We sell small axis kits online to machine builders and retrofit workshops. We need a 200 W AC servo motor with a holding brake, position feedback and attached leads; it ships singly by parcel, and returns go to our repair desk.

1. Volume: 20,000 a year.
2. Output: 0.64 N m continuously at 3,000 rpm, in 40 °C air on a metal machine plate; 1.78 N m peak; 5,000 rpm at most.
3. Drive: three-phase, 200 V class, giving 1.6 A continuously and 4.9 A peak.
4. Brake: holds 1.27 N m with the power off, releases on 24 V DC ±10%, and leaves no more than 1° of free play.
5. Feedback: 10,000 counts a turn with index and commutation signals, sent over one RS-485 pair from a 5 V supply.
6. Shaft loads: 245 N sideways at the middle of the projecting shaft, and 98 N along it.
7. Mounting: 60 mm square face, pilot 50 h7 and 3 mm high, four M4 cap screws on a 70 mm circle, tightened from behind with a straight key.
8. Shaft end: 11 h6, 30 mm long from the mounting face, 4 x 4 x 18 key, M4 thread 8 mm deep.
9. Room: at most 130 mm behind the mounting face. It stays inside the 60 mm square except on one side, where it may reach 50 mm from the axis, leads not counted. At most 1.5 kg.
10. Sealing: IP65 except at the shaft opening and plugs. Some customers will add a shaft seal, so leave room for one.
11. Plugs mate with our Mini-Universal MATE-N-LOK cables: four ways for phases and earth, two for the brake, six for feedback.
12. People lift motors by their leads. A 50 N pull on either must not reach an electrical joint.
13. The repair desk must be able to change the feedback unit without disturbing bearings or brake.
14. The maker is a motor firm with winding, press, machining, grinding, moulding and electronics shops, and regular suppliers of castings, forgings, extrusions, sintered and sheet parts, springs, rubber, magnets and cables.

**Design reasoning**

**What the drive and the shaft ask**

At 1.6 A the motor must give 0.64 N m, so it needs at least 0.40 N m/A; I aim for 0.41. At 5,000 rpm that means 0.41/3 x 524 x √3 = 124 V between phases, which a 200 V class drive can feed.

The bearings stand 79.3 mm apart, and the 245 N acts 22.7 mm ahead of the front one. The front bearing therefore carries 245 x 102/79.3 = 315 N and the rear one 70 N.

**Fitting motor, brake and encoder into 130 mm**

Flange, stator, brake, rear bearing and encoder follow each other along the shaft. The body ends 116 mm behind the mounting face.

A single cast cup for stator and brake, open at the front, would save a joint. But the 51 mm brake would then sit behind the shrunk-in stator, whose bore is 28.4 mm, and could not come out again. So the body is in three pieces: a 45 mm frame of extruded 6063, which has no draft, between a flange and a brake housing die-cast in A380. Castings and extrusion both suit 20,000 a year; only seats, joint faces, holes and the frame's wire notch are machined. Spigots centre the joints and dowels clock them.

Behind the flange plate, all four corners are recessed 10 x 10 mm for the mounting screws. The nearest wall is 4.0 mm from each M4 screw's centre, and its head needs 3.5 mm, which leaves just enough for the 0.5 mm blend at the wall's foot. The lead cover is 35.5 mm wide, so the key passes it too.

**Getting enough copper around twelve teeth**

Eight poles and twelve teeth give one coil a tooth and short end turns. Winding through slot mouths in a one-piece core loses space: a 2 mm lane for the needle over the 8.6 mm winding height takes 17 of each slot's 40 mm². Twelve loose tooth segments would wind well, but twelve joints would then set the bore round a 0.4 mm air gap.

I divide the core differently. A star of teeth, joined by 0.52 mm bridges at the bore, takes ready-wound bobbins from outside, and a yoke ring is pressed over it. The bridges leak some flux; in return the bore stays in one piece. Both stacks are 52 stamped sheets of 0.5 mm, locked peg in pit.

Each coil has 84 turns of 0.44 mm wire, 12.8 mm² of copper in 19.9 mm² of room, so the turns must lie in orderly layers. Four coils in series make 2.84 ohm a phase. Hot, they lose 3 x 1.6² x 2.84 x 1.37 = 30 W. Epoxy buries the winding and its connection board and carries heat to the frame.

The frame is heated to 180 °C and the stator dropped in. The fit is 0.09 mm; running 55 K warmer, aluminium outgrows steel by 11e-6 x 56 x 55 = 0.03 mm and the rest still grips.

**A rotor without a sleeve**

Eight separate magnets would hang on their bond alone, or need a sleeve, which would take space from the 0.4 mm gap. One glued neodymium ring sees only about 7,500 x 7.2² = 0.4 MPa at 5,000 rpm and needs none for that. Its poles are skewed by 15°, one cogging period. It sits on a sintered iron core pressed on the C45 shaft. 60 K warmer, the core grows 0.015 mm and the ring hardly at all: the adhesive must give, and the ring's stress be worked out.

**Holding the load with the power off**

Six springs of nearly 33 N press an armature on a friction disc; a 24 V coil pulls it back. With one friction face at 18.3 mm radius and a coefficient of 0.3, 197 N holds only 1.08 N m. With two faces it holds 2.2 N m, and still 1.27 N m at a coefficient of 0.18.

The new gap is 0.12 mm. I estimate 340 N of pull with a hot coil at 21.6 V, and release up to a gap of 0.22 mm; the difference is the wear allowance, 0.06 mm at worst as the gap holds within 0.04.

The disc floats on a sintered, splined hub, so the brake puts no thrust on the shaft. The armature's guides give 0.25° of free play; that is why their notches are broached and not left as blanked. With 0.05 mm at each flank the splines would add about 0.6° where the disc's drafted bore is tightest, together nearly 0.9° and too close to 1°. So they have 0.03 mm and add under 0.4°, together about 0.6°. For this the hub is sized after sintering, and the core of the disc's mould is corrected to the first mouldings.

**Keeping the code disc in its place**

A magnetic sensor would be shorter, but the shaft leads stray field from the brake coil towards it. I use an optical disc with 2,500 lines, read four times a line for 10,000 counts. The receiver gives six signals, and the lead has one pair for them. So a controller on the board counts them, up to 10,000 x 5,000/60 = 833,000 a second, and a line driver sends the result. Both lie flat behind the board, below the key's way to the hub's set screws. The disc runs 0.12 mm from its mask.

This settles which bearing locates the shaft. Held at the front, 92 mm of shaft and body would grow apart by 11e-6 x 92 x 60 = 0.06 mm when 60 K warmer, half the gap. Held at the rear, only 13 mm counts, or 0.01 mm. The encoder's 9.5 mm PBT base adds some 0.03 mm, and the receiver must be shown to bear that.

So a 6000 bearing is trapped at the rear, and a 6002 slides in the flange under a 65 N wave washer. With rearward thrust the rear bearing takes 98 + 65 = 163 N. Its equivalent load is 0.56 x 70 + 1.55 x 163 = 292 N, and (4,600/292)³ = 3,900 million turns, some 22,000 h at 3,000 rpm. The front bearing lasts longer by the same sum.

**Leads that get pulled, covers that get hosed**

Phase cores through a drilled hole would have to be threaded while the hot frame cools. A notch open at the frame's rear end lets them pass as the stator drops in. The lead cover spans that notch and the joint behind it, so its gasket is soft sponge, squeezed from 1.5 to 0.9 mm. The encoder cover stands on one face and has 1 mm nitrile, squeezed to 0.8 mm. Solid collars at the screws stop the squeeze.

The power lead carries three phases, earth and two brake wires; the other carries 5 V, 0 V, the data pair and a shield. A ferrule crimped into each sheath takes the pull, on two ribs in the lead cover and, through the grommet, on the cap of the encoder cover. The earth core has a loop, so it comes taut last.

Covers, bobbins and the encoder base are moulded in glass-filled, flame-retardant PBT. The flange has an empty 28 x 4 mm seat round a 14 mm shaft land for the optional seal, but the land is only turned and must be ground.

**Assembly and repair**

The stator goes into the frame. The rotor, with brake hub and front bearing, enters from the front with the flange; the 23.6 mm hub passes the 28.4 mm bore. The brake, released by 24 V, slides on from the rear, then rear bearing, circlip and housing follow. The lead is connected and covered.

The encoder goes on last as a tested unit. Its hub is turned to the commutation angle, set to its gap and locked by two set screws behind the board. Its cover closes the motor. Repair takes off that cover and reverses only this step.

**Check against the brief**

- Continuous and peak torque, 5,000 rpm: to be tested. I estimate up to 120 °C in the winding, against 130 °C for class B, and only on a heat-conducting plate.
- Drive current: not shown. 0.41 x 1.6 = 0.656 N m leaves 0.016 for drag and iron loss, and a hot magnet gives less. The hot constant must be worked out, and the stack lengthened if it falls short; to be tested.
- Brake: 2.2 N m by calculation, so 1.27 N m is met while the coefficient stays above about 0.19 on a worn disc; release at 21.6 V to be tested. Free play is about 0.6° at nominal sizes. The 0.4° that is left, nearly 0.04 mm a flank, has to cover tolerances and spline wear: to be tested.
- Feedback: 10,000 counts with index and pole tracks, met by the disc. The data link has its controller and line driver but is still missed: the controller's program must follow the drive's message format, which the buyer has yet to give, and the model doesn't have it.
- Shaft loads: met for strength; the brief sets no bearing life. A forward 98 N overcomes the 65 N washer and shifts the shaft by the rear bearing's play, some 0.1 mm on the disc's 0.12 mm gap; the effect on the encoder is to be tested, and if it miscounts, the washer must push harder than 98 N. At the undercut behind the 11 mm end, 10.6 mm in diameter, 245 N x 12 mm gives 25 MPa, or some 75 at its sharp corners; C45 bears about 250 in rotating bending.
- Mounting (pilot 50 x 3 mm, holes on 70 mm), shaft end (11 x 30 mm, key 4 x 4 x 18, M4 x 8) and plugs (4, 2 and 6 ways): met.
- Room: 116 of 130 mm deep and 43 of 50 mm from the axis, met. Mass: 1.3 of 1.5 kg, met.
- IP65 and the 50 N pull: to be tested. The encoder lead's anchorage gives a little, as rubber lies in its path; a spare loop inside allows for that.
- Feedback unit changed alone: met, but it must be phased again.
- Parcel: packing and drop test are still open.

The main weakness in repair is the power lead: its phase cores are soldered and potted, so a damaged one costs the stator. A joint under the lead cover would cure that; it isn't in the model.

design.py (build123d, millimetres) builds the pieces and their assembly, and ends with product, the parts list, where each made piece names the folder of its shop programs. Part 1 of 3:

FILE: design.py
import functools
import math

from build123d import *


# Pieces on the shaft's axis are drawn along their own Z, with Y toward the lead cover.
# A size that ends in _AT is a distance behind the mounting face.

# ---- Outline shared by flange, frame, housing and cover
SIDE = 60
HALF = SIDE / 2
RECESS, RECESS_R, LOBE_R = 10, 6.5, 2.5
LOBE_CIRCLE_R, BODY_SCREW_A = 31, 32
COVER_SCREW_A = 90 - BODY_SCREW_A
M25, M3, M4 = 2.5, 3, 4
PITCH = {M25: 0.45, M3: 0.5, M4: 0.7}
CLEAR = {M25: 2.9, M3: 3.4, M4: 4.5}
CLOSE_M25 = 2.7
DOWEL_D, DOWEL_L, DOWEL_HOLE = 2.5, 8, 4.5  # clock flange and housing to the frame
DOWEL_DRILL, DOWEL_TIGHT, DOWEL_LOOSE = 2.3, DOWEL_D - 0.02, DOWEL_D + 0.03
LEAD_IN = 0.4
STOCK, ROOT_R = 0.4, 0.8  # on the castings' machined faces, and at the roots of the flange's ribs
SPIGOT_L, SPIGOT_PLAY = 2, 0.03
GASKET_GAP, GASKET_T = 0.8, 1
STOP_D, STOP_PLAY = 4.6, 0.2  # collars round the covers' screws stop the gaskets' squeeze, at 20% under the encoder cover and 40% under the lead cover
SEMS_HEAD, SEMS_WASHERS = (4.5, 1.7), [(5, 0.5), (4.8, 0.6)]  # JIS B 1188 M2.5: plain and spring washer, captive

# ---- Flange: the usual 60 mm servo face, pilot 50 h7, four M4 on a 70 circle
FLANGE_T, FLANGE_R, FLANGE_DRAFT, LAND_BLEND_R = 6.5, 5, 1.5, 0.5
PILOT_D, PILOT_H, MOUNT_PCD = 50, 3, 70
SEAL_SEAT_D, SEAL_SEAT_AT, SHAFT_HOLE_D = 28, 1, 18
HEAD_NOTCH_W, HEAD_NOTCH_DEPTH = 6.4, 3.5
BOSS_R = 18.6  # bearing boss
POCKET_R, POCKET_AT, FLANGE_RIBS, RIB_T, RIB_AT = 26, 1, 8, 2, 6.5

# ---- Bearings: the rear one, next to the encoder, locates the shaft; the front one slides, and a wave washer pushes it rearward with 65 N
FRONT_BEARING, FRONT_BEARING_AT = (15, 32, 9), 3.2  # 6002 with rubber seals and C3 clearance for its m5 seat
REAR_BEARING, REAR_BEARING_AT = (10, 26, 8), 83  # 6000 with rubber seals and C3 clearance for its m5 seat
BOSS_END_AT, REAR_BEARING_END_AT = FRONT_BEARING_AT + FRONT_BEARING[2], REAR_BEARING_AT + REAR_BEARING[2]
WAVE_GAP, WAVE_FREE, WAVE_T, WAVE_R, WAVES = 0.8, 1.4, 0.35, (13.4, 15.7), 4
CIRCLIP_D, CIRCLIP_T, CIRCLIP_GROOVE_W = 9.6, 1, 1.1  # DIN 471 10 x 1, behind the rear bearing

# ---- Frame
FRAME_AT, FRAME_L = 7.5, 45
FRAME_BORE_D, STATOR_D = 55, 56
FLUTES, FLUTE_FROM, FLUTE_PITCH, FLUTE_W, FLUTE_DEPTH = 6, 11.5, 1, 0.9, 0.07
WIRE_NOTCH_W, WIRE_NOTCH_AT, WIRE_NOTCH_R = 14, 46, 3.5
EARTH_AT, EARTH_OFF, EARTH_A, LUG_T = 49.2, 12, 55, 0.8
STAR_WASHER = (3.2, 6, 0.6)  # bites through the anodising under the earth lug
BODY_THREAD_L = 10

# ---- Brake housing
HOUSING_AT, HOUSING_L, HOUSING_DRAFT = FRAME_AT + FRAME_L, 41, 0.5
HOUSING_END_AT = HOUSING_AT + HOUSING_L
HOUSING_BORE_R, CORE_DRAFT, END_WALL = 26.5, 1.3, 3.5
REAR_BOSS_R, SHIELD_HOLE_D = 16.3, 17
PAD_W, PAD_POCKET_D, PAD_T = 9.5, 6.4, 4  # pads that carry the brake
REAR_PILOT_D, REAR_PILOT_H = 20, 1.5  # centres the encoder
COVER_THREAD_L = 6.5

# ---- Stator: a star of 12 teeth takes ready-wound bobbins from outside, and a yoke ring is pressed over it.
# 84 turns of 0.44 mm a tooth, four coils in series a phase, in star: 0.41 N m/A and 2.8 ohm a phase.
# At 1.6 A and 40 C, on its heat-sink plate, the winding reaches 120 C at most, within class B, which the glass-filled bobbins bear.
STACK_AT, SHEET_T, SHEETS = 17.5, 0.5, 52
STACK_L = SHEETS * SHEET_T
TEETH, TOOTH_A, TOOTH_W, TIP_R, YOKE_R = 12, 7.5, 4.2, 14.8, 25.2
STATOR_BORE_D, BRIDGE_T, SHEET_CORNER_R, SHRINK_FIT = 28.4, 0.52, 0.3, 0.09  # thin bridges close the slots; 0.05 of the fit is left 55 K warmer
SOCKET_DEPTH, SOCKET_PLAY, TOOTH_FIT = 0.7, 0.04, 0.02  # each tooth's end is pressed into the yoke
LOCKS, LOCK_R, LOCK_D, LOCK_RISE, LOCK_FIT = 6, (20, 27), 1.2, 0.25, 0.02  # half-sheared pegs lock each sheet to the next, in star and yoke
LINER_T, LINER_PLAY, LINER_DRAFT, LINER_R, CAP_T, CHEEK_H = 0.8, 0.05, 0.5, 0.9, 0.8, 4.4  # tooth insulator
COIL_GAP, COIL_PIN_R, COIL_PIN_A, COIL_PIN_D = 0.1, 22.5, 7.5, 0.6
WINDOW_L = STACK_L + LOCK_RISE + LINER_PLAY
RING_BOARD_AT, RING_BOARD_T, RING_BOARD_R = STACK_AT + WINDOW_L + CHEEK_H, 1, (14.8, 27.3)
PHASE_PADS = [(5.2, 17.4), (0, 18), (-5.2, 17.4)]  # U, V, W
PHASE_HOLE_D, COIL_HOLE_D = 1.2, 0.8
RESIN_OVER, RESIN_AHEAD, RESIN_PLAY, RESIN_KEY_H = 1, 0.4, 0.1, 29.4  # over the board's live copper and the front end turns; a key clocks the stator in the wire notch

# ---- Rotor: a ring magnet of 8 poles, skewed by one cogging period of 15 degrees; cogging stays under 1% of the rated torque
AIR_GAP, MAGNET_BORE_D, BOND, CORE_BORE_D, CORE_CHAMFER = 0.4, 22.5, 0.05, 15, 0.3
MAGNET_D, CORE_D = STATOR_BORE_D - 2 * AIR_GAP, MAGNET_BORE_D - 2 * BOND

# ---- Brake: 6 x 33 N on two faces at 18.3 mm radius hold 2.2 N m at friction 0.3, and the rated 1.27 N m down to 0.18.
# Hot and at 21.6 V the coil pulls 340 N across the new gap, and still lifts the springs at 0.22 mm.
BRAKE_D, YOKE_AT, YOKE_BORE_D, YOKE_SPIGOT_L, YOKE_RELIEF_D = 51, 63, 14, 1.5, 19  # the spigot closes on the rear bearing's outer ring
BRAKE_SEAT_AT = REAR_BEARING_AT - YOKE_SPIGOT_L
YOKE_L = BRAKE_SEAT_AT - YOKE_AT
GROOVE_R, GROOVE_DEPTH, WIRE_SLOT_W = (12.5, 19.5), 14.5, 5.4
BRAKE_GAP, ARMATURE_T, LINING_T, PLATE_T = 0.12, 3.9, 2.5, 1.9  # spacers and armature are ground, so the gap holds within 0.04
ARMATURE_AT = YOKE_AT - BRAKE_GAP - ARMATURE_T
LINING_AT = ARMATURE_AT - LINING_T
PLATE_AT = LINING_AT - PLATE_T
SPACER_L, PLATE_BORE_D = YOKE_AT - LINING_AT, 30
LINING_R, DISC_HUB_R, DISC_HUB_L, DISC_RELIEF = (16.4, 20.2), 14, 2.7, 0.3
SPACER_R, SPACER_A, SPACER_D, SPACER_BORE_D, GUIDE_PLAY = 23, 30, 4.4, 2.6, 0.1
GUIDES, GUIDE_R = [SPACER_A + 120 * k for k in range(3)], SPACER_R - 0.1  # the armature's notches ride on the spacers
BRAKE_SCREW_R, BRAKE_SCREW_A = 22, SPACER_A
SPRINGS, SPRING_R, SPRING_D, SPRING_WIRE, SPRING_POCKET = 6, 22.5, 4, 0.8, (4.2, 12)
SPRING_L, SPRING_FREE, SPRING_COILS = SPRING_POCKET[1] + BRAKE_GAP, 14.7, 10
BOBBIN_WALL, BOBBIN_PLAY, BOBBIN_SUNK = 0.85, 0.1, 0.2
SLEEVE_D, SLEEVE_L, SLEEVE_OFF = 1.8, 5, 1.6  # over the solder joints of the coil's two leads
SPLINES, SPLINE_R, SPLINE_W = 12, (10.5, 11.8), (3.2, 2)
SPLINE_PLAY, SPLINE_ROOM, SPLINE_LEAD = 0.03, 0.2, 0.6  # at each flank, at tip and root, and the lead-in; with the guides, 0.6 degrees of backlash
HUB_AT, HUB_L, HUB_BORE_D = 50, 8, 13

# ---- Shaft: 11 h6 x 30 with a 4 x 4 x 18 key (DIN 6885) and an M4 x 8 end thread
SHAFT_D, SHAFT_OUT, SEAL_LAND_D = 11, 30, 14
KEY_W, KEY_L, KEYWAY_DEPTH, END_THREAD_L = 4, 18, 2.5, 8
HUB_KEY_L, HUB_KEYWAY_DEPTH, KEY_FIT = 8, 1.8, 0.02
COLLAR_D, NECK_D, TAIL_D, STUB_D, STUB_PLAY, SHAFT_END_AT = 18, 14.6, 12.5, 8, 0.01, 110
BEARING_FIT, HUB_FIT, CORE_FIT, RELIEF_W, RELIEF_DEPTH = 0.01, 0.02, 0.03, 1.3, 0.2
SHAFT_STEPS = [  # diameter, and where it ends
    (SHAFT_D, -PILOT_H),
    (SEAL_LAND_D, FRONT_BEARING_AT - 0.5),
    (FRONT_BEARING[0] + BEARING_FIT, BOSS_END_AT),
    (COLLAR_D, STACK_AT),
    (CORE_BORE_D + CORE_FIT, STACK_AT + STACK_L + 1),
    (NECK_D, HUB_AT),
    (HUB_BORE_D + HUB_FIT, HUB_AT + HUB_L + 0.6),
    (TAIL_D, REAR_BEARING_AT),
    (REAR_BEARING[0] + BEARING_FIT, REAR_BEARING_END_AT + 2.3),
    (STUB_D - STUB_PLAY, SHAFT_END_AT),
]
GROUND_STEPS, RELIEFS_AT = (0, 2, 6, 8, 9), [-PILOT_H - RELIEF_W, BOSS_END_AT - RELIEF_W, HUB_AT, REAR_BEARING_AT, SHAFT_STEPS[8][1]]
CENTRE_D = 3

# ---- Encoder: 2,500 lines on a 14 mm radius. Its hub slides and turns on the shaft, which sets the disc's gap and the commutation angle.
BASE_R, BASE_T, BASE_H, BASE_WALL_R, BASE_WALL = 26, 2, 9.5, 18.5, 1.6
PILOT_RIBS, PILOT_RIB_R, PILOT_RIB_H, PILOT_RIB_FIT = 6, 0.6, 0.15, 0.02  # crush ribs centre the base on its pilot without play
ENCODER_SCREW_R, POST_D, ENCODER_THREAD_L = 21.5, 6, 6
PEG_R, PEG_A, PEG_D, PEG_FIT = 22.5, (40, 210), 1.5, 0.09  # tight in the board
BOARD_AT, BOARD_T, BOARD_R, BOARD_HOLE_D = HOUSING_END_AT + BASE_H, 1.6, 25.3, 15
LAMP_W, LAMP_T, LAMP_LEG_R, LAMP_PITCH, LAMP_HOLE_D = 4.5, 2.4, 22.5, 2.54, 0.9
RECEIVER_W, RECEIVER_T, MASK_T, MASK_GAP = 5, 1.6, 0.4, 0.12
TRACK_R, CODE_DISC_D, CODE_DISC_T, CODE_BORE_D, CODE_PLAY = 14, 34, 1, 14, 0.2  # the play is the room for centring the tracks
CODE_DISC_AT = BOARD_AT - RECEIVER_T - MASK_T - MASK_GAP - CODE_DISC_T
NOSE_AT, NOSE_D, SEAT_D, SEAT_T, HUB_END_AT = 94, 16.4, 19, 1.4, 111  # encoder hub
HUB_NECK_D, HUB_SCREW_AT, HUB_SCREW_A, HUB_SCREW_L = CODE_BORE_D - CODE_PLAY, 107.7, (210, 330), 3  # two set screws, clear behind the board
SOCKET_Y, SOCKET_SIZE, SOCKET_WAYS, SOCKET_PITCH, LOCK_H = 11.5, (9.5, 4.1, 4.25), 5, 1.25, 0.35  # JST GH
SERIAL_CHIP, LINE_DRIVER = ((-14, 0), (5, 5, 0.9)), ((14, 0), (3, 4.9, 1.1))  # place behind the board, and size; both stay below the set screws' way

# ---- Encoder cover and its cable tower
COVER_AT, COVER_END_AT, BODY_L, COVER_DRAFT, COVER_EDGE_R = HOUSING_END_AT + GASKET_GAP, 113, 116, 0.7, 1
COVER_INSET = HOUSING_L * math.tan(math.radians(HOUSING_DRAFT))
CROWN_R, COVER_WALL, COVER_BORE_R, HEAD_ROOM = (18.5, 28), 2.4, 27.2, 4
TOWER_W, APEX_AT, APEX_H, CAP_A, BACK_A, CAP_THICK = 22, 107, 39, 25, 30, 3
SEAT_AT, SEAT_FRONT, CAP_SCREW_OFF, CAP_SCREW = 101.8, 7.7, 7.5, (2.2, 8)
SEAT_H = APEX_H - CAP_THICK / math.cos(math.radians(CAP_A)) - (APEX_AT - SEAT_AT) * math.tan(math.radians(CAP_A))
SEAT_BACK = (APEX_AT - SEAT_AT + CAP_THICK / math.cos(math.radians(CAP_A)) / (math.tan(math.radians(CAP_A)) + math.tan(math.radians(BACK_A)))) / math.cos(math.radians(CAP_A))
GLAND_D, GLAND_DEPTH, GLAND_LIP, GLAND_SQUEEZE = 9.4, 3.6, 0.5, 0.4
LEAD_D, LEAD_HOLE_D = 6.5, 7
FERRULE_D, FERRULE_BORE_D, FERRULE_L, FERRULE_FLANGE = 6.8, 5.9, 4, (9, 0.5)  # crimped into each lead's sheath, it takes the pull
LEAD_HOLE_DEPTH, CAP_PILOT = 9.5, (1.8, 5.7)
TOWER_POCKET_W, TOWER_POCKET_AT, TONGUE_T = 17.6, 111.6, 1.3  # the cap's tongue closes the pocket flush

# ---- Lead cover
HOOD_AT, HOOD_L, HOOD_W, HOOD_TOP = 23.3, 32, 35.5, 43
HOOD_GAP, HOOD_GASKET_T = 0.9, 1.5  # sponge, whose 0.6 of squeeze spans a step of 0.3 between frame and housing
HOOD_H = HOOD_TOP - HALF - HOOD_GAP
HOOD_SKIRT, HOOD_TOP_W, HOOD_SLOPE_L, HOOD_WALL, HOOD_DRAFT = 5, 29.5, 7.8, 2, 1
HOOD_SCREW_AT, HOOD_SCREW_OFF, HOOD_RECESS_W = 36, 14, 7
HOOD_THREAD = (M25, 3.8, 1.6)  # blind, so that no water follows the screw
LEAD_H, OUTLET_W = 35, 8.6
GROMMET_W, GROMMET_L, GROMMET_FIT = 11, 3.6, 0.3  # its collar inside the cover; tight in the doorway and on the lead
HOOD_RIB_T = 1.8  # two ribs behind the grommet stop the ferrule
LINK_AT, LINK_H, LINK_BODY, LINK_PLUG, LINK_WALL = 44.3, 38.2, (7, 5.6, 4), (4, 4.2, 2.8), 0.6  # the brake's own plug and socket, Molex PicoBlade, lie between the phase cores and the roof on four short wires

# ---- Labels, plugs and tie
SEALANT_L, SEALANT_OFF = 9, 8.5
LABEL_T, LABEL_R, RATING_LABEL, CAUTION_LABEL, CAUTION_LABEL_H = 0.1, 0.5, (17, 22.5), (35, 12), -1
PLUG_PITCH, PLUG_BODY_L, PLUG_L = 4.14, 12, 23.7  # Mini-Universal MATE-N-LOK
ENCODER_WAYS = (4, 5, 2, 3, 6)
POWER_PLUG, BRAKE_PLUG, ENCODER_PLUG = ((-99, 24, 5.5), 18, -90), ((-125, 45, 3.45), 28, 0), ((-104, -12, 5.5), 110, 0)  # back face, heading, roll
TIE_PLACE, TIE_ALONG, TIE_SPAN, TIE_W, TIE_T, TIE_HEAD = (-25.5, -55.5, 46.2), (-0.72, -0.55, -0.36), 7.3, 4.6, 1.2, (9, 8, 5.5)


def tan(a):
    return math.tan(math.radians(a))


def polar(r, a):
    return r * math.cos(math.radians(a)), r * math.sin(math.radians(a))


def ring_of(r, count, start=0):
    return [polar(r, start + 360 * k / count) for k in range(count)]


BODY_SCREWS = ring_of(LOBE_CIRCLE_R, 4, BODY_SCREW_A)
COVER_SCREWS = ring_of(LOBE_CIRCLE_R, 4, COVER_SCREW_A)
DOWEL = COVER_SCREWS[2]
MOUNT_HOLES = ring_of(MOUNT_PCD / 2, 4, 45)
SPACERS = ring_of(SPACER_R, 3, SPACER_A)
BRAKE_SCREWS = ring_of(BRAKE_SCREW_R, 3, BRAKE_SCREW_A)
SPRING_PLACES = ring_of(SPRING_R, SPRINGS)
ENCODER_SCREWS = ring_of(ENCODER_SCREW_R, 3)
PEGS = [polar(PEG_R, a) for a in PEG_A]
LAMP_LEGS = [(s * LAMP_PITCH / 2, -LAMP_LEG_R) for s in (-1, 1)]
COIL_PINS = ring_of(COIL_PIN_R, 2 * TEETH, TOOTH_A - COIL_PIN_A)
STAR_LOCKS, YOKE_LOCKS = (ring_of(r, LOCKS) for r in LOCK_R)
HOOD_SCREWS = [(HOOD_SCREW_AT, s * HOOD_SCREW_OFF) for s in (-1, 1)]
BELOW = (Align.CENTER, Align.CENTER, Align.MAX)
ABOVE = (Align.CENTER, Align.CENTER, Align.MIN)


# ---------------------------------------------------------------- Sketches
def corners(sketch, points):
    return [v for v in sketch.vertices() if any(math.dist((v.X, v.Y), p[:2]) < 1e-4 for p in points)]


def section(*points):
    """A half section (radius, z) to revolve; a third number rounds that corner."""
    with BuildSketch(Plane.XZ) as sketch:
        Polygon(*[p[:2] for p in points], align=None)
        for radius in sorted({p[2] for p in points if len(p) > 2}):
            fillet(corners(sketch, [p for p in points if p[2:] == (radius,)]), radius)
    return sketch.sketch


def rounded(points, z=0):
    """A flat outline (x, y) at height z; a third number rounds that corner."""
    with BuildSketch(Plane.XY.offset(z)) as sketch:
        Polygon(*[p[:2] for p in points], align=None)
        for radius in sorted({p[2] for p in points if len(p) > 2}):
            fillet(corners(sketch, [p for p in points if p[2:] == (radius,)]), radius)
    return sketch.sketch


def turned(points, count):
    """The points of one pitch, repeated round the axis."""
    return [(*polar(math.hypot(p[0], p[1]), math.degrees(math.atan2(p[1], p[0])) + 360 * k / count), *p[2:]) for k in range(count) for p in points]


def body_outline(z=0, inset=0):
    """The square with its four corners recessed for the mounting screws."""
    flat, step = HALF - inset, HALF - RECESS - inset
    return rounded(turned([(flat, step, LOBE_R - inset), (step, step, RECESS_R + inset), (step, flat, LOBE_R - inset)], 4), z)


def slots(places, width, z=0, reach=12):
    """Round-ended slots that run outward from each place (x, y, angle)."""
    with BuildSketch(Plane.XY.offset(z)) as sketch:
        with Locations(*[Location((x, y), a) * Pos(reach / 2, 0) for x, y, a in places]):
            SlotCenterToCenter(reach, width)
    return sketch.sketch


def radial(r, angles):
    return [(*polar(r, a), a) for a in angles]


def head_reliefs(z):
    """Room for the heads of the long body screws, open to the flat and to the corner recess."""
    x, y = BODY_SCREWS[0]
    with BuildSketch(Plane.XY.offset(z)) as sketch:
        with PolarLocations(0, 4), Locations((x - HEAD_NOTCH_W / 2, y - HEAD_NOTCH_W / 2)):
            RectangleRounded(12, 12, HEAD_NOTCH_W / 2, align=Align.MIN)
    return sketch.sketch


def cover_room(z):
    """Inside of the encoder cover: a bore with four lands that pass the screw heads and centre it on the encoder base."""
    with BuildSketch(Plane.XY.offset(z)) as sketch:
        Circle(COVER_BORE_R)
        with Locations(*BODY_SCREWS):
            Circle(LOBE_CIRCLE_R - BASE_R - 0.35, mode=Mode.SUBTRACT)
        fillet(sketch.vertices().filter_by(lambda v: abs(v.Y) > 1), 2)
    return sketch.sketch


def spline_outline(play=0, room=0):
    """Trapezoid teeth; play moves each flank sideways, and room moves tips and roots outward."""
    root, tip = (r + room for r in SPLINE_R)
    lean = (SPLINE_W[0] - SPLINE_W[1]) / 2 / (SPLINE_R[1] - SPLINE_R[0])
    wide, narrow = (w / 2 + play - room * lean for w in SPLINE_W)
    foot = root - SPLINE_W[0] ** 2 / 8 / SPLINE_R[0]
    return turned([(foot, -wide, 0.3), (tip, -narrow, 0.3), (tip, narrow, 0.3), (foot, wide, 0.3)], SPLINES)


def drafted(outline, height, angle):
    """The outline extruded along Z, up or down, its sides leaning in by the draft angle (out, if that is negative)."""
    root = Plane((0, 0, outline.vertices()[0].Z), z_dir=(0, 0, math.copysign(1, height)))
    with BuildPart() as prism:
        for face in outline.faces():
            with BuildPart() as one:
                extrude(face, abs(height), dir=root.z_dir)
                draft(one.faces().filter_by(lambda f: abs(f.normal_at().Z) < 0.1), root, angle)
    return prism.part


def drilled(d, thread_l, pitches=3):
    """Depth of the tap drill's full diameter, so many pitches past the thread."""
    return thread_l + pitches * PITCH[d]


@functools.cache
def tapped(d, thread_l, pitches=3):
    """A blind tapped hole from z = 0 down."""
    r, deep = (d - PITCH[d]) / 2, drilled(d, thread_l, pitches)
    with BuildPart() as hole:
        revolve(section((0, 0), (d / 2, 0), (d / 2, -thread_l), (r, -thread_l), (r, -deep), (0, -deep - r / tan(70))), Axis.Z)
    return hole.part


def reamed(d):
    """A blind dowel hole from z = 0 down."""
    r, deep = DOWEL_DRILL / 2, DOWEL_HOLE + 0.6
    with BuildPart() as hole:
        revolve(section((0, 0), (d / 2, 0), (d / 2, -DOWEL_HOLE), (r, -DOWEL_HOLE), (r, -deep), (0, -deep - r / tan(70))), Axis.Z)
    return hole.part


def facing(places, z, way=1):
    """Places on a face at z that looks along +Z or -Z."""
    return Locations(*[Location((x, y, z), (0 if way > 0 else 180, 0, 0)) for x, y in places])


# ---------------------------------------------------------------- Flange, frame and housing
def flange_pocket():
    """The ribbed ring pocket behind the flange."""
    top = BOSS_END_AT + 1
    with BuildPart() as pocket:
        revolve(section((BOSS_R - tan(3), top), (BOSS_R + 0.7, POCKET_AT, 1.2), (POCKET_R - 3.6, POCKET_AT, 1.5), (POCKET_R - 0.4, POCKET_AT + 2.6, 1.5), (POCKET_R + 0.3, top)), Axis.Z)
        add(drafted(slots(radial(BOSS_R - 1, range(0, 360, 360 // FLANGE_RIBS)), RIB_T, RIB_AT), -RIB_AT, -3), mode=Mode.SUBTRACT)
        flanks = pocket.faces().filter_by(GeomType.PLANE).filter_by(lambda f: abs(f.normal_at().Z) < 0.2)
        fillet(flanks.edges().filter_by(lambda e: e.center().Z < RIB_AT - 0.01), ROOT_R)
    return pocket.part


def flange_land():
    """The low land that meets the frame, blended into the plate's four corners."""
    with BuildPart() as land:
        add(drafted(body_outline(FLANGE_T), FRAME_AT - FLANGE_T + STOCK, 3))
        with Locations((0, 0, FLANGE_T)):
            Box(2 * SIDE, 2 * SIDE, 1, align=BELOW)
        fillet(land.edges().filter_by_position(Axis.Z, FLANGE_T, FLANGE_T).filter_by(lambda e: e.center().length < SIDE), LAND_BLEND_R)
        add(drafted(rounded(turned([(HALF, HALF, FLANGE_R)], 4), FLANGE_T), FLANGE_T, FLANGE_DRAFT), mode=Mode.INTERSECT)
    return land.part


def flange_casting():
    spigot_r, spigot_end, bore_r = FRAME_BORE_D / 2 + STOCK, FRAME_AT + SPIGOT_L, FRONT_BEARING[1] / 2 - STOCK
    with BuildPart() as casting:
        add(drafted(rounded(turned([(HALF, HALF, FLANGE_R)], 4), FLANGE_T), -FLANGE_T - STOCK, FLANGE_DRAFT))
        add(flange_land())
        revolve(section((0, -PILOT_H), (PILOT_D / 2 + STOCK, -PILOT_H), (PILOT_D / 2 + STOCK + 0.2, 0), (spigot_r + 0.1, FLANGE_T), (spigot_r, spigot_end), (POCKET_R - 2, spigot_end), (POCKET_R - 2, BOSS_END_AT), (0, BOSS_END_AT)), Axis.Z)
        add(flange_pocket(), mode=Mode.SUBTRACT)
        seat_r, hole_r, floor, lip = SEAL_SEAT_D / 2 - STOCK, SHAFT_HOLE_D / 2 - STOCK, SEAL_SEAT_AT - STOCK, FRONT_BEARING_AT - WAVE_GAP + STOCK
        revolve(section((0, -PILOT_H), (seat_r, -PILOT_H), (seat_r - 0.3, floor, 0.8), (hole_r - 0.2, floor), (hole_r, lip), (bore_r - 0.5, lip, 0.8), (bore_r, BOSS_END_AT), (0, BOSS_END_AT)), Axis.Z, mode=Mode.SUBTRACT)
        notches = slots([(x, y, 90 * k) for k, (x, y) in enumerate(BODY_SCREWS)], HEAD_NOTCH_W - 0.4, HEAD_NOTCH_DEPTH)
        add(drafted(notches, -HEAD_NOTCH_DEPTH - STOCK, -4), mode=Mode.SUBTRACT)
    return casting.part


def flange_front_cut():
    """Mounting face and pilot, then the seat for the optional oil seal."""
    pilot, seat = PILOT_D / 2, SEAL_SEAT_D / 2
    return ([(pilot - LEAD_IN, -PILOT_H), (pilot, LEAD_IN - PILOT_H), (pilot, 0), (SIDE * 0.72, 0)],
            [(seat + LEAD_IN, -PILOT_H), (seat, LEAD_IN - PILOT_H), (seat, SEAL_SEAT_AT), (SHAFT_HOLE_D / 2, SEAL_SEAT_AT)])


def flange_rear_cut():
    """Spigot and land, then the bearing's bore and the wave washer's floor."""
    spigot, end, bore = (FRAME_BORE_D - SPIGOT_PLAY) / 2, FRAME_AT + SPIGOT_L, FRONT_BEARING[1] / 2
    floor = FRONT_BEARING_AT - WAVE_GAP
    return ([(spigot - LEAD_IN, end), (spigot, end - LEAD_IN), (spigot, FRAME_AT), (SIDE * 0.62, FRAME_AT)],
            [(bore + LEAD_IN, BOSS_END_AT), (bore, BOSS_END_AT - LEAD_IN), (bore, floor), (SHAFT_HOLE_D / 2, floor), (SHAFT_HOLE_D / 2, 0)])


def outside_of(cut):
    """The stock that a turning tool takes off along that line."""
    return section(*cut, (cut[-1][0], cut[0][1]))


def inside_of(cut):
    return section((0, cut[0][1]), *cut, (0, cut[-1][1]))


def make_flange():
    with BuildPart() as flange:
        add(flange_casting())
        for outer, inner in (flange_front_cut(), flange_rear_cut()):
            revolve(outside_of(outer), Axis.Z, mode=Mode.SUBTRACT)
            revolve(inside_of(inner), Axis.Z, mode=Mode.SUBTRACT)
        with facing(MOUNT_HOLES, FRAME_AT):
            Hole(CLEAR[M4] / 2)
        with facing(BODY_SCREWS, FRAME_AT):
            Hole(CLEAR[M3] / 2)
        with facing([DOWEL], FRAME_AT):
            add(reamed(DOWEL_LOOSE), mode=Mode.SUBTRACT)
    return flange.part


def frame_profile():
    """The extruded section, with two bands of fine flutes on each side."""
    heights = [s * (FLUTE_FROM + k * FLUTE_PITCH) for s in (-1, 1) for k in range(FLUTES)]
    with BuildSketch() as profile:
        add(body_outline())
        with PolarLocations(HALF, 2), Locations(*[(0, h) for h in heights]):
            Polygon((-FLUTE_DEPTH, 0), (FLUTE_DEPTH, -FLUTE_W), (FLUTE_DEPTH, FLUTE_W), align=None, mode=Mode.SUBTRACT)
    return profile.sketch


def frame_bore_cut():
    seat, bore, shoulder = STATOR_D / 2, FRAME_BORE_D / 2, STACK_AT - FRAME_AT
    return [(seat + LEAD_IN, FRAME_L), (seat, FRAME_L - LEAD_IN), (seat, shoulder), (bore, shoulder), (bore, LEAD_IN), (bore + LEAD_IN, 0)]


def make_frame():
    top = Plane((0, HALF, -FRAME_AT), x_dir=(0, 0, 1), z_dir=(0, 1, 0))
    with BuildPart() as frame:
        extrude(frame_profile(), FRAME_L, dir=(0, 0, 1))
        revolve(inside_of(frame_bore_cut()), Axis.Z, mode=Mode.SUBTRACT)
        for z, way in ((0, -1), (FRAME_L, 1)):
            with facing(BODY_SCREWS, z, way):
                add(tapped(M3, BODY_THREAD_L), mode=Mode.SUBTRACT)
            with facing([DOWEL], z, way):
                add(reamed(DOWEL_TIGHT), mode=Mode.SUBTRACT)
        with BuildSketch(top):
            with Locations((WIRE_NOTCH_AT + 10, 0)):
                RectangleRounded(20, WIRE_NOTCH_W, WIRE_NOTCH_R)
        extrude(amount=-6, mode=Mode.SUBTRACT)
        with Locations(top):
            with Locations(*HOOD_SCREWS):
                add(tapped(*HOOD_THREAD), mode=Mode.SUBTRACT)
            with Locations((EARTH_AT, EARTH_OFF)):
                Hole(M3 / 2, 10)
    return frame.part


def housing_room():
    """The room for the brake, with the bearing boss, three pads for the brake and three bosses for the encoder."""
    floor, seat, mouth = HOUSING_L - END_WALL, BRAKE_SEAT_AT - HOUSING_AT - STOCK, -SPIGOT_L
    boss_r = REAR_BEARING[1] / 2 - STOCK
    with BuildPart() as room:
        revolve(section((0, mouth), (HOUSING_BORE_R, mouth), (HOUSING_BORE_R - (floor - mouth) * tan(CORE_DRAFT), floor, 1.2), (REAR_BOSS_R + 0.5, floor, 1.2), (REAR_BOSS_R, seat), (0, seat)), Axis.Z)
        pads = slots(radial(REAR_BOSS_R - 2, [BRAKE_SCREW_A + 120 * k for k in range(3)]), PAD_W, seat, 14)
        add(drafted(pads, floor - seat, -3), mode=Mode.SUBTRACT)
        bosses = slots(radial(ENCODER_SCREW_R + 0.2, [0, 120, 240]), 5.4, floor - 6)
        add(drafted(bosses, 6, -3), mode=Mode.SUBTRACT)
        deep, hole_r = REAR_BEARING_END_AT - HOUSING_AT - STOCK, SHIELD_HOLE_D / 2 - STOCK
        revolve(section((0, seat), (boss_r, seat), (boss_r - 0.5, deep, 0.8), (hole_r, deep), (hole_r - 0.3, HOUSING_L + REAR_PILOT_H), (0, HOUSING_L + REAR_PILOT_H)), Axis.Z)
    return room.part


def housing_casting():
    end, spigot_r, pilot_r = HOUSING_L + STOCK, STATOR_D / 2 + STOCK, REAR_PILOT_D / 2 + STOCK
    with BuildPart() as casting:
        add(drafted(body_outline(-STOCK), end + STOCK, HOUSING_DRAFT))
        revolve(section((0, -SPIGOT_L), (spigot_r, -SPIGOT_L), (spigot_r + 0.1, -STOCK), (0, -STOCK)), Axis.Z)
        revolve(section((0, end), (pilot_r + 0.1, end), (pilot_r, HOUSING_L + REAR_PILOT_H), (0, HOUSING_L + REAR_PILOT_H)), Axis.Z)
        add(housing_room(), mode=Mode.SUBTRACT)
        add(drafted(slots([(0, HALF - 4, 90)], WIRE_NOTCH_W, -STOCK), -SPIGOT_L, -3), mode=Mode.SUBTRACT)
        with facing(BRAKE_SCREWS, BRAKE_SEAT_AT - HOUSING_AT + PAD_T):
            Cone(PAD_POCKET_D / 2 - 0.2, PAD_POCKET_D / 2 + 0.35, end - (BRAKE_SEAT_AT - HOUSING_AT + PAD_T), align=ABOVE, mode=Mode.SUBTRACT)
    return casting.part


def housing_front_cut():
    """Spigot and joint face, then the brake's seat and the bearing bore."""
    spigot, bore, seat = (STATOR_D - SPIGOT_PLAY) / 2, REAR_BEARING[1] / 2, BRAKE_SEAT_AT - HOUSING_AT
    deep, hole = REAR_BEARING_END_AT - HOUSING_AT, SHIELD_HOLE_D / 2
    rim = BRAKE_D / 2 + 0.25
    return ([(spigot - LEAD_IN, -SPIGOT_L), (spigot, LEAD_IN - SPIGOT_L), (spigot, 0), (SIDE * 0.62, 0)],
            [(rim, seat - 2), (rim, seat), (bore + LEAD_IN, seat), (bore, seat + LEAD_IN), (bore, deep), (hole, deep), (hole, HOUSING_L + REAR_PILOT_H)])


def housing_rear_cut():
    pilot, end = REAR_PILOT_D / 2, HOUSING_L + REAR_PILOT_H
    return [(pilot - LEAD_IN, end), (pilot, end - LEAD_IN), (pilot, HOUSING_L), (SIDE * 0.62, HOUSING_L)]


def make_brake_housing():
    outer, inner = housing_front_cut()
    with BuildPart() as housing:
        add(housing_casting())
        revolve(outside_of(outer), Axis.Z, mode=Mode.SUBTRACT)
        revolve(inside_of(inner), Axis.Z, mode=Mode.SUBTRACT)
        revolve(outside_of(housing_rear_cut()), Axis.Z, mode=Mode.SUBTRACT)
        with facing(BODY_SCREWS, HOUSING_L):
            Hole(CLEAR[M3] / 2)
        with facing(BRAKE_SCREWS, HOUSING_L):
            Hole(CLEAR[M3] / 2, HOUSING_END_AT - BRAKE_SEAT_AT + 1)
        with facing(COVER_SCREWS, HOUSING_L):
            add(tapped(M25, COVER_THREAD_L), mode=Mode.SUBTRACT)
        with facing(ENCODER_SCREWS, HOUSING_L):
            add(tapped(M25, ENCODER_THREAD_L), mode=Mode.SUBTRACT)
        with facing([DOWEL], 0, -1):
            add(reamed(DOWEL_LOOSE), mode=Mode.SUBTRACT)
    return housing.part


# ---------------------------------------------------------------- Shaft and rotor
def shaft_outline(grinding_stock=0):
    """(radius, z) from the output end to the encoder stub; the output end, both journals and the seats of both hubs are ground."""
    points, start = [], -SHAFT_OUT
    radii = [d / 2 + grinding_stock * (k in GROUND_STEPS) for k, (d, _) in enumerate(SHAFT_STEPS)]
    for r, before, after, (_, end) in zip(radii, [0, *radii], [*radii[1:], 0], SHAFT_STEPS):
        rise, fall = min(r - before, LEAD_IN), min(r - after, LEAD_IN)
        points += [(r - rise, start), (r, start + rise)] if rise > 0 else [(r, start)]
        points += [(r, end - fall), (r - fall, end)] if fall > 0 else [(r, end)]
        start = end
    return [p for p, q in zip(points, [(0, 0), *points]) if math.dist(p, q) > 1e-6]


SHAFT_RELIEFS = [(SHAFT_STEPS[k][0] / 2 - RELIEF_DEPTH, z) for k, z in zip(GROUND_STEPS, RELIEFS_AT)]
KEYWAYS = [(SHAFT_D / 2 - KEYWAY_DEPTH, -SHAFT_OUT - KEY_W, KEY_L - SHAFT_OUT), (HUB_BORE_D / 2 - KEYWAY_DEPTH, HUB_AT + 0.2, HUB_AT + 0.2 + HUB_KEY_L)]  # floor, from, to


def make_shaft():
    with BuildPart() as shaft:
        revolve(section((0, -SHAFT_OUT), *shaft_outline(), (0, SHAFT_END_AT)), Axis.Z)
        for r, z in SHAFT_RELIEFS:
            revolve(section((r, z), (r + 1, z), (r + 1, z + RELIEF_W), (r, z + RELIEF_W)), Axis.Z, mode=Mode.SUBTRACT)
        with Locations((0, 0, REAR_BEARING_END_AT)):
            add(make_tube(CIRCLIP_D, TAIL_D, CIRCLIP_GROOVE_W), mode=Mode.SUBTRACT)
        for floor, start, end in KEYWAYS:
            with BuildSketch(Plane((0, floor, (start + end) / 2), x_dir=(0, 0, 1), z_dir=(0, 1, 0))):
                SlotOverall(end - start, KEY_W - KEY_FIT)  # P9
            extrude(amount=KEY_W, mode=Mode.SUBTRACT)
        with facing([(0, 0)], -SHAFT_OUT, -1):
            add(tapped(M4, END_THREAD_L), mode=Mode.SUBTRACT)
            Cone(M4 / 2, M4 / 2 + 0.3, 0.5, align=BELOW, mode=Mode.SUBTRACT)
        with facing([(0, 0)], SHAFT_END_AT):
            Cone(0, CENTRE_D / 2, CENTRE_D / 2 / tan(30), align=BELOW, mode=Mode.SUBTRACT)
    return shaft.part


def make_key(length, round_ends):
    with BuildPart() as key:
        with BuildSketch(Plane((0, 0, length / 2), x_dir=(0, 0, 1), z_dir=(0, 1, 0))):
            SlotOverall(length, KEY_W)
            if round_ends == 1:
                Rectangle(length / 2, KEY_W, align=(Align.MAX, Align.CENTER))
        extrude(amount=KEY_W)
        chamfer(key.faces().sort_by(Axis.Y)[-1].edges(), 0.2)
    return key.part


def make_rotor_core():
    """One iron sleeve under the ring magnet."""
    with BuildPart() as core:
        add(make_tube(CORE_BORE_D, CORE_D, STACK_L))
        chamfer(core.edges().filter_by(GeomType.CIRCLE), CORE_CHAMFER)
    return core.part


def make_magnet():
    with BuildPart() as magnet:
        add(make_tube(MAGNET_BORE_D, MAGNET_D, STACK_L))
        chamfer(magnet.edges().filter_by(GeomType.CIRCLE), 0.2)
    return magnet.part


def make_tube(inner_d, outer_d, length):
    with BuildPart() as tube:
        Cylinder(outer_d / 2, length, align=ABOVE)
        Hole(inner_d / 2)
    return tube.part


def make_balance_putty():
    with BuildPart() as putty:
        Cylinder(1.3, 1, align=ABOVE)
        fillet(putty.edges().sort_by(Axis.Z)[-1], 0.8)
    return putty.part


def make_bearing_ring(size, split_d, outer):
    bore, d, width = size
    with BuildPart() as ring:
        add(make_tube(split_d + 0.6, d, width) if outer else make_tube(bore, split_d, width))
        if outer:
            chamfer(ring.edges().filter_by(GeomType.CIRCLE).group_by(SortBy.RADIUS)[-1], 0.3)
    return ring.part


def make_circlip():
    r = CIRCLIP_D / 2
    eyes = [polar(r + 1.65, 90 + s * 19) for s in (-1, 1)]
    with BuildPart() as clip:
        with BuildSketch():
            with Locations((0, -0.4)):
                Circle(r + 1.4)
            with Locations(*eyes):
                Circle(1.55)
                Circle(0.75, mode=Mode.SUBTRACT)
            Circle(r, mode=Mode.SUBTRACT)
            Polygon((0, 0), polar(r + 4, 84), polar(r + 4, 96), align=None, mode=Mode.SUBTRACT)
        extrude(amount=CIRCLIP_T)
    return clip.part


def make_wave_washer():
    """At its free height, about the middle of its gap."""
    steps = 8 * WAVES
    height = lambda k: (WAVE_GAP - WAVE_T + (WAVE_FREE - WAVE_T) * math.cos(math.radians(45 * k))) / 2
    wave = lambda r: Edge.make_spline([(*polar(r, 360 * k / steps), height(k)) for k in range(steps)], periodic=True)
    with BuildPart() as washer:
        extrude(Face.make_surface_from_curves(*map(wave, WAVE_R)), WAVE_T, dir=(0, 0, 1))
    return washer.part


# ---------------------------------------------------------------- Stator
HALF_PITCH = 180 / TEETH
SLOT_FLOOR_R = STATOR_BORE_D / 2 + BRIDGE_T
TOOTH_END_R = YOKE_R + SOCKET_DEPTH


def star_outline():
    """Straight teeth, joined at the bore by the flat floors of the slots."""
    y, end = TOOTH_W / 2, TOOTH_END_R + TOOTH_FIT
    root = SLOT_FLOOR_R / math.cos(math.radians(HALF_PITCH)) - y * tan(HALF_PITCH)
    return turned([(root, -y, 0.5), (end, -y, SHEET_CORNER_R), (end, y, SHEET_CORNER_R), (root, y, 0.5)], TEETH)


def yoke_opening():
    """A flat behind each bobbin, with a socket for the tooth's end."""
    y, r = (TOOTH_W + SOCKET_PLAY) / 2, SHEET_CORNER_R
    return turned([(YOKE_R, -y, r), (TOOTH_END_R, -y, r), (TOOTH_END_R, y, r), (YOKE_R, y, r), (YOKE_R, YOKE_R * tan(HALF_PITCH), 0.8)], TEETH)


def interlocked(outline, locks):
    """A sheet with a peg on its back and a pit in its front at each of those places."""
    with BuildPart() as sheet:
        extrude(outline, SHEET_T, dir=(0, 0, 1))
        with facing(locks, SHEET_T):
            Cylinder((LOCK_D + LOCK_FIT) / 2, LOCK_RISE, align=ABOVE)
        with facing(locks, 0):
            Cylinder(LOCK_D / 2, LOCK_RISE, align=ABOVE, mode=Mode.SUBTRACT)
    return sheet.part


def make_stator_lamination():
    with BuildSketch() as star:
        add(rounded(star_outline()))
        Circle(STATOR_BORE_D / 2, mode=Mode.SUBTRACT)
    return interlocked(star.sketch, STAR_LOCKS)


def make_yoke_lamination():
    with BuildSketch() as ring:
        Circle((STATOR_D + SHRINK_FIT) / 2)
        add(rounded(yoke_opening()), mode=Mode.SUBTRACT)
    return interlocked(ring.sketch, YOKE_LOCKS)


# Bobbin and coil have their tooth along X, and z = 0 on the front of the stack.
CHEEK_T = LINER_T + 0.05
LINER_X = (TIP_R + LINER_PLAY, YOKE_R - LINER_PLAY)
LINER_Y = TOOTH_W / 2 + LINER_PLAY
COIL_X = (LINER_X[0] + CHEEK_T, LINER_X[1] - CHEEK_T)


def coil_reach(x):
    """Half the width of a tooth's share of the slots."""
    return x * tan(HALF_PITCH) - COIL_GAP


def round_tooth(x, half_width, past_ends, r):
    """A rounded rectangle about the tooth, across X."""
    with BuildSketch(Plane((x, 0, WINDOW_L / 2), x_dir=(0, 1, 0), z_dir=(1, 0, 0))) as outline:
        RectangleRounded(2 * half_width, WINDOW_L + 2 * past_ends, r)
    return outline.sketch


def tooth_window():
    """The way for the tooth through its bobbin; two cores that meet in the middle form it."""
    middle = sum(LINER_X) / 2
    with BuildPart() as window:
        for way in (-1, 1):
            extrude(round_tooth(middle, LINER_Y, LINER_PLAY, 0.15), LINER_X[1] - middle, dir=(way, 0, 0), taper=-LINER_DRAFT)
    return window.part


def bobbin_core():
    """What the wire is wound on."""
    with BuildPart() as core:
        extrude(round_tooth(LINER_X[0] + LINER_T / 2, LINER_Y + LINER_T, CAP_T + LINER_PLAY, LINER_R), LINER_X[1] - LINER_X[0] - LINER_T, dir=(1, 0, 0))
    return core.part


def make_tooth_insulator():
    """A bobbin in one piece, so that its wall is unbroken between wire and iron."""
    with BuildPart() as bobbin:
        add(bobbin_core())
        for x in (LINER_X[0], COIL_X[1]):
            with BuildSketch(Plane.XZ):
                with Locations((x + CHEEK_T / 2, WINDOW_L / 2)):
                    Rectangle(CHEEK_T, WINDOW_L + 2 * CHEEK_H)
            extrude(amount=coil_reach(x), both=True, taper=LINER_DRAFT)
        add(tooth_window(), mode=Mode.SUBTRACT)
    return bobbin.part


def coil_turns():
    """The winding fills its half of both slots, so it widens toward the yoke. Start and finish rise into the board."""
    with BuildPart() as turns:
        builds = [coil_reach(x) - LINER_Y - LINER_T for x in COIL_X]
        loft([round_tooth(x, coil_reach(x), CAP_T + build, LINER_R + build) for x, build in zip(COIL_X, builds)], ruled=True)
        with facing([polar(COIL_PIN_R, s * COIL_PIN_A) for s in (-1, 1)], WINDOW_L + CAP_T + 1):
            Cylinder(COIL_PIN_D / 2, CHEEK_H - CAP_T + RING_BOARD_T - 0.7, align=ABOVE)
    return turns.part


def make_stator_coil():
    with BuildPart() as coil:
        add(coil_turns())
        add(bobbin_core(), mode=Mode.SUBTRACT)
    return coil.part


def slot_outline():
    """The slot between the tooth on the X axis and the next, clear of the iron's corner radii."""
    floor = SLOT_FLOOR_R / math.cos(math.radians(HALF_PITCH))
    y, back = LINER_Y + LINER_T / 2, LINER_X[1]
    side = [(floor - y * tan(HALF_PITCH), y), (back, y), (back, back * tan(HALF_PITCH) - 0.1)]
    return [*side, *[polar(math.hypot(*p), 2 * HALF_PITCH - math.degrees(math.atan2(p[1], p[0]))) for p in side[::-1]]]


def make_stator_resin():
    """Cast under vacuum in a mould of its own, round a plain mandrel: it fills the slots and buries the end turns and the connection board."""
    bore_r, front_r, rear_r = STATOR_BORE_D / 2, FRAME_BORE_D / 2 - RESIN_PLAY, STATOR_D / 2 - RESIN_PLAY
    front, board_z = -CHEEK_H - RESIN_AHEAD, RING_BOARD_AT - STACK_AT
    top, key_z = board_z + RING_BOARD_T + RESIN_OVER, WIRE_NOTCH_AT - STACK_AT + 0.4
    with BuildPart() as tooth:
        add(coil_turns())
        for x, outward in ((LINER_X[0], 0), (COIL_X[1], 0.1)):
            with Locations((x, 0, WINDOW_L / 2)):
                Box(CHEEK_T + outward, 2 * coil_reach(x) + 0.02, WINDOW_L + 2 * CHEEK_H, align=(Align.MIN, Align.CENTER, Align.CENTER))
    with BuildPart() as key:
        with BuildSketch(Plane((0, RING_BOARD_R[1], key_z), x_dir=(0, 0, 1), z_dir=(0, 1, 0))):
            RectangleRounded(4 * WIRE_NOTCH_R, WIRE_NOTCH_W - 2 * RESIN_PLAY, WIRE_NOTCH_R, align=(Align.MIN, Align.CENTER))
        extrude(amount=RESIN_KEY_H - RING_BOARD_R[1])
        extrude(key.faces().sort_by(Axis.Y)[0], 1)
        split(bisect_by=Plane.XY.offset(top), keep=Keep.BOTTOM)
    with BuildPart() as resin:
        revolve(section((bore_r, front), (front_r - LEAD_IN, front), (front_r, front + LEAD_IN), (front_r, 0), (bore_r, 0)), Axis.Z)
        revolve(section((bore_r, STACK_L), (rear_r, STACK_L), (rear_r, top), (bore_r, top)), Axis.Z)
        add(key.part)
        with BuildSketch():
            with PolarLocations(0, TEETH, TOOTH_A):
                add(rounded(slot_outline()))
        extrude(amount=STACK_L, dir=(0, 0, 1))
        with PolarLocations(0, TEETH, TOOTH_A):
            add(tooth.part, mode=Mode.SUBTRACT)
        with facing(ring_of(LOCK_R[1], LOCKS, TOOTH_A), STACK_L):
            Cylinder((LOCK_D + LOCK_FIT) / 2, LOCK_RISE, align=ABOVE, mode=Mode.SUBTRACT)
        with Locations((0, 0, board_z)):
            add(make_tube(2 * RING_BOARD_R[0], 2 * RING_BOARD_R[1], RING_BOARD_T), mode=Mode.SUBTRACT)
        with facing(PHASE_PADS, top):
            Hole(0.85, RESIN_OVER)
    return resin.part


def make_connection_board():
    with BuildPart() as board:
        add(make_tube(2 * RING_BOARD_R[0], 2 * RING_BOARD_R[1], RING_BOARD_T))
        with facing(COIL_PINS, RING_BOARD_T):
            Hole(COIL_HOLE_D / 2)
        with facing(PHASE_PADS, RING_BOARD_T):
            Hole(PHASE_HOLE_D / 2)
    return board.part


# ---------------------------------------------------------------- Brake
YOKE_THREAD_L = {M25: 5.5, M3: 7}


def yoke_outline():
    r, spigot, end, bore = BRAKE_D / 2, (REAR_BEARING[1] - 0.04) / 2, YOKE_L + YOKE_SPIGOT_L, YOKE_BORE_D / 2
    relief = YOKE_RELIEF_D / 2
    return [(bore, 0), (r - LEAD_IN, 0), (r, LEAD_IN), (r, YOKE_L - 0.6), (r - 0.6, YOKE_L), (spigot, YOKE_L), (spigot, end - LEAD_IN), (spigot - LEAD_IN, end), (relief, end), (relief - 0.5, end - 0.5), (bore, end - 0.5)]


def coil_groove():
    """The ring for the coil, and the slot for its leads."""
    with BuildSketch() as groove:
        Circle(GROOVE_R[1])
        Rectangle(WIRE_SLOT_W, BRAKE_D / 2 + 1, align=(Align.CENTER, Align.MIN))
        fillet(groove.vertices().filter_by(lambda v: 1 < v.Y < GROOVE_R[1]), 0.8)
        Circle(GROOVE_R[0], mode=Mode.SUBTRACT)
    return groove.sketch

def make_magnet_body():
    with BuildPart() as body:
        revolve(section(*yoke_outline()), Axis.Z)
        extrude(coil_groove(), GROOVE_DEPTH, dir=(0, 0, 1), mode=Mode.SUBTRACT)
        with facing(SPRING_PLACES, 0):
            Cylinder(SPRING_POCKET[0] / 2, SPRING_POCKET[1], align=ABOVE, mode=Mode.SUBTRACT)
        with facing(SPACERS, 0, -1):
            add(tapped(M25, YOKE_THREAD_L[M25]), mode=Mode.SUBTRACT)
        with facing(BRAKE_SCREWS, YOKE_L):
            add(tapped(M3, YOKE_THREAD_L[M3]), mode=Mode.SUBTRACT)
    return body.part


BOBBIN_L = GROOVE_DEPTH - BOBBIN_SUNK
BOBBIN_R = (GROOVE_R[0] + BOBBIN_PLAY, GROOVE_R[1] - BOBBIN_PLAY)
WINDING_R = BOBBIN_R[1] - 0.1
SLEEVES = [(s * SLEEVE_OFF, WINDING_R + SLEEVE_D / 3) for s in (-1, 1)]


def winding_room(outer_r):
    core_r, root = BOBBIN_R[0] + BOBBIN_WALL + 0.1, BOBBIN_WALL + 0.1
    cheek = root - (outer_r - core_r) * tan(1)
    return section((core_r, root, 0.4), (outer_r, cheek), (outer_r, BOBBIN_L - cheek), (core_r, BOBBIN_L - root, 0.4))


def make_brake_bobbin():
    with BuildPart() as bobbin:
        revolve(section((BOBBIN_R[0], 0), (BOBBIN_R[1], 0), (BOBBIN_R[1], BOBBIN_L), (BOBBIN_R[0] + BOBBIN_L * tan(0.6), BOBBIN_L)), Axis.Z)
        revolve(winding_room(BOBBIN_R[1] + 1), Axis.Z, mode=Mode.SUBTRACT)
    return bobbin.part


def make_brake_coil():
    with BuildPart() as coil:
        revolve(winding_room(WINDING_R), Axis.Z)
        with facing(SLEEVES, (BOBBIN_L - SLEEVE_L) / 2):
            Cylinder(SLEEVE_D / 2, SLEEVE_L, align=ABOVE)
    return coil.part


def brake_sheet(bore_r, guides=(), stock=0):
    """A ring with a notch for the coil's leads, and one for each guide, with stock on its flanks."""
    ways = [slots(radial(SPACER_R + 0.5, [90]), WIRE_SLOT_W), *(slots(radial(GUIDE_R, [a]), SPACER_D + GUIDE_PLAY - 2 * stock) for a in guides)]
    with BuildSketch() as sheet:
        Circle(BRAKE_D / 2)
        Circle(bore_r, mode=Mode.SUBTRACT)
        add(ways, mode=Mode.SUBTRACT)
        fillet(sheet.vertices().filter_by(lambda v: math.hypot(v.X, v.Y) > BRAKE_D / 2 - 0.01 and abs(v.Y) > 1), 1.5)
    return sheet.sketch


def make_armature():
    with BuildPart() as armature:
        extrude(brake_sheet(YOKE_BORE_D / 2, GUIDES), ARMATURE_T, dir=(0, 0, 1))
    return armature.part


def make_fixed_plate():
    with BuildPart() as plate:
        extrude(brake_sheet(PLATE_BORE_D / 2), PLATE_T, dir=(0, 0, 1))
        with facing(SPACERS, PLATE_T):
            Hole(CLOSE_M25 / 2)
    return plate.part


def make_brake_spacer():
    return make_tube(SPACER_BORE_D, SPACER_D, SPACER_L)


def make_brake_spring():
    return make_tube(SPRING_D - 2 * SPRING_WIRE, SPRING_D, SPRING_L)


def make_friction_disc():
    (inner, outer), back = LINING_R, LINING_T - DISC_RELIEF
    opens = (back + DISC_HUB_L - SPLINE_LEAD) * tan(0.6)
    stations = [(back, 0, 0), (SPLINE_LEAD - DISC_HUB_L, opens, opens), (-DISC_HUB_L, SPLINE_LEAD, LEAD_IN)]  # the splines' draft, then their flared mouth
    with BuildPart() as disc:
        revolve(section((0, -DISC_HUB_L), (DISC_HUB_R - 0.15, -DISC_HUB_L), (DISC_HUB_R, DISC_RELIEF, 0.6), (inner - 0.5, DISC_RELIEF), (inner, 0), (outer - 0.1, 0), (outer, LINING_T), (inner, LINING_T), (inner - 0.5, back), (0, back)), Axis.Z)
        loft([rounded(spline_outline(SPLINE_PLAY + play, SPLINE_ROOM + room), z) for z, play, room in stations], ruled=True, mode=Mode.SUBTRACT)
    return disc.part


def hub_bore(stock=0):
    with BuildSketch() as bore:
        Circle(HUB_BORE_D / 2 - stock)
        Rectangle(KEY_W + 3 * KEY_FIT, HUB_BORE_D / 2 + HUB_KEYWAY_DEPTH, align=(Align.CENTER, Align.MIN))
        fillet(bore.vertices().group_by(Axis.Y)[-1], 0.2)
    return bore.sketch


def hub_lead_in():
    """The ring that is missing from the teeth's rear ends; it ends in a flat, which spares the punch a feather edge."""
    root, tip = SPLINE_R
    return section((root + 0.1, HUB_L), (tip - 0.3, HUB_L - SPLINE_LEAD), (tip + 1, HUB_L - SPLINE_LEAD), (tip + 1, HUB_L))


def make_brake_hub():
    with BuildPart() as hub:
        extrude(rounded(spline_outline()), HUB_L, dir=(0, 0, 1))
        extrude(hub_bore(), HUB_L, dir=(0, 0, 1), mode=Mode.SUBTRACT)
        revolve(hub_lead_in(), Axis.Z, mode=Mode.SUBTRACT)
    return hub.part


# ---------------------------------------------------------------- Encoder
def encoder_hub_cut():
    """Outside and bore, both from the set screws' end."""
    seat, end = CODE_DISC_AT - NOSE_AT, HUB_END_AT - NOSE_AT
    neck, nose, bore = HUB_NECK_D / 2, NOSE_D / 2, STUB_D / 2
    return ([(neck - LEAD_IN, end), (neck, end - LEAD_IN), (neck, seat), (SEAT_D / 2, seat), (SEAT_D / 2, seat - SEAT_T), (nose, seat - SEAT_T), (nose, LEAD_IN), (nose - LEAD_IN, 0)],
            [(bore + LEAD_IN, end), (bore, end - LEAD_IN), (bore, LEAD_IN), (bore + LEAD_IN, 0)])


def hub_screw_plane(a, r):
    """Across a set screw, r from the axis; Z points outward."""
    return Plane((*polar(r, a), HUB_SCREW_AT - NOSE_AT), x_dir=(0, 0, 1), z_dir=(*polar(1, a), 0))


def make_encoder_hub():
    outer, inner = encoder_hub_cut()
    with BuildPart() as hub:
        revolve(section(*outer, *inner[::-1]), Axis.Z)
        with Locations(*[hub_screw_plane(a, HUB_NECK_D / 2) for a in HUB_SCREW_A]):
            Hole(M3 / 2, HUB_NECK_D / 2 - 2)
    return hub.part


def make_encoder_base():
    bore_r, peg_r = REAR_PILOT_D / 2 + PILOT_RIB_H, (PEG_D + PEG_FIT) / 2
    with BuildPart() as base:
        revolve(section((bore_r, 0), (BASE_R, 0), (BASE_R - 0.1, BASE_T), (BASE_WALL_R + BASE_WALL + 0.15, BASE_T, 0.5), (BASE_WALL_R + BASE_WALL, BASE_H),
                        (BASE_WALL_R + 0.15, BASE_H), (BASE_WALL_R, BASE_T, 0.5), (bore_r + 0.05, BASE_T)), Axis.Z)
        with facing(ring_of(REAR_PILOT_D / 2 + PILOT_RIB_R - PILOT_RIB_FIT, PILOT_RIBS), 0):
            Cylinder(PILOT_RIB_R, BASE_T, align=ABOVE)
        with facing(ENCODER_SCREWS, BASE_T):
            Cone(POST_D / 2 + 0.15, POST_D / 2, BASE_H - BASE_T, align=ABOVE)
        with facing(PEGS, BASE_T):
            Cone(1.4, 1.25, BASE_H - BASE_T, align=ABOVE)
            Cylinder(peg_r, BASE_H - BASE_T + BOARD_T - LEAD_IN, align=ABOVE)
        with facing(PEGS, BASE_H + BOARD_T - LEAD_IN):
            Cone(peg_r, peg_r - 0.2, LEAD_IN, align=ABOVE)
        with BuildSketch(Plane.XY.offset(BASE_T)):  # the lamp's nest
            with Locations((0, -TRACK_R - 1.25)):
                Rectangle(LAMP_W + 2.6, LAMP_W + 4.9)
        extrude(amount=LAMP_T, taper=1)
        nest, legs = LAMP_W / 2 + 0.1, LAMP_PITCH / 2 + 0.6
        side = [(nest, nest - TRACK_R), (nest, -nest - TRACK_R), (legs, -nest - TRACK_R), (legs, -LAMP_LEG_R)]
        add(drafted(rounded([*side, *[(-x, y) for x, y in side[::-1]]], BASE_T), BASE_H, -1), mode=Mode.SUBTRACT)
        with facing(ENCODER_SCREWS, 0):
            Cone(CLEAR[M25] / 2, CLEAR[M25] / 2 + 0.15, BASE_H, align=ABOVE, mode=Mode.SUBTRACT)
    return base.part
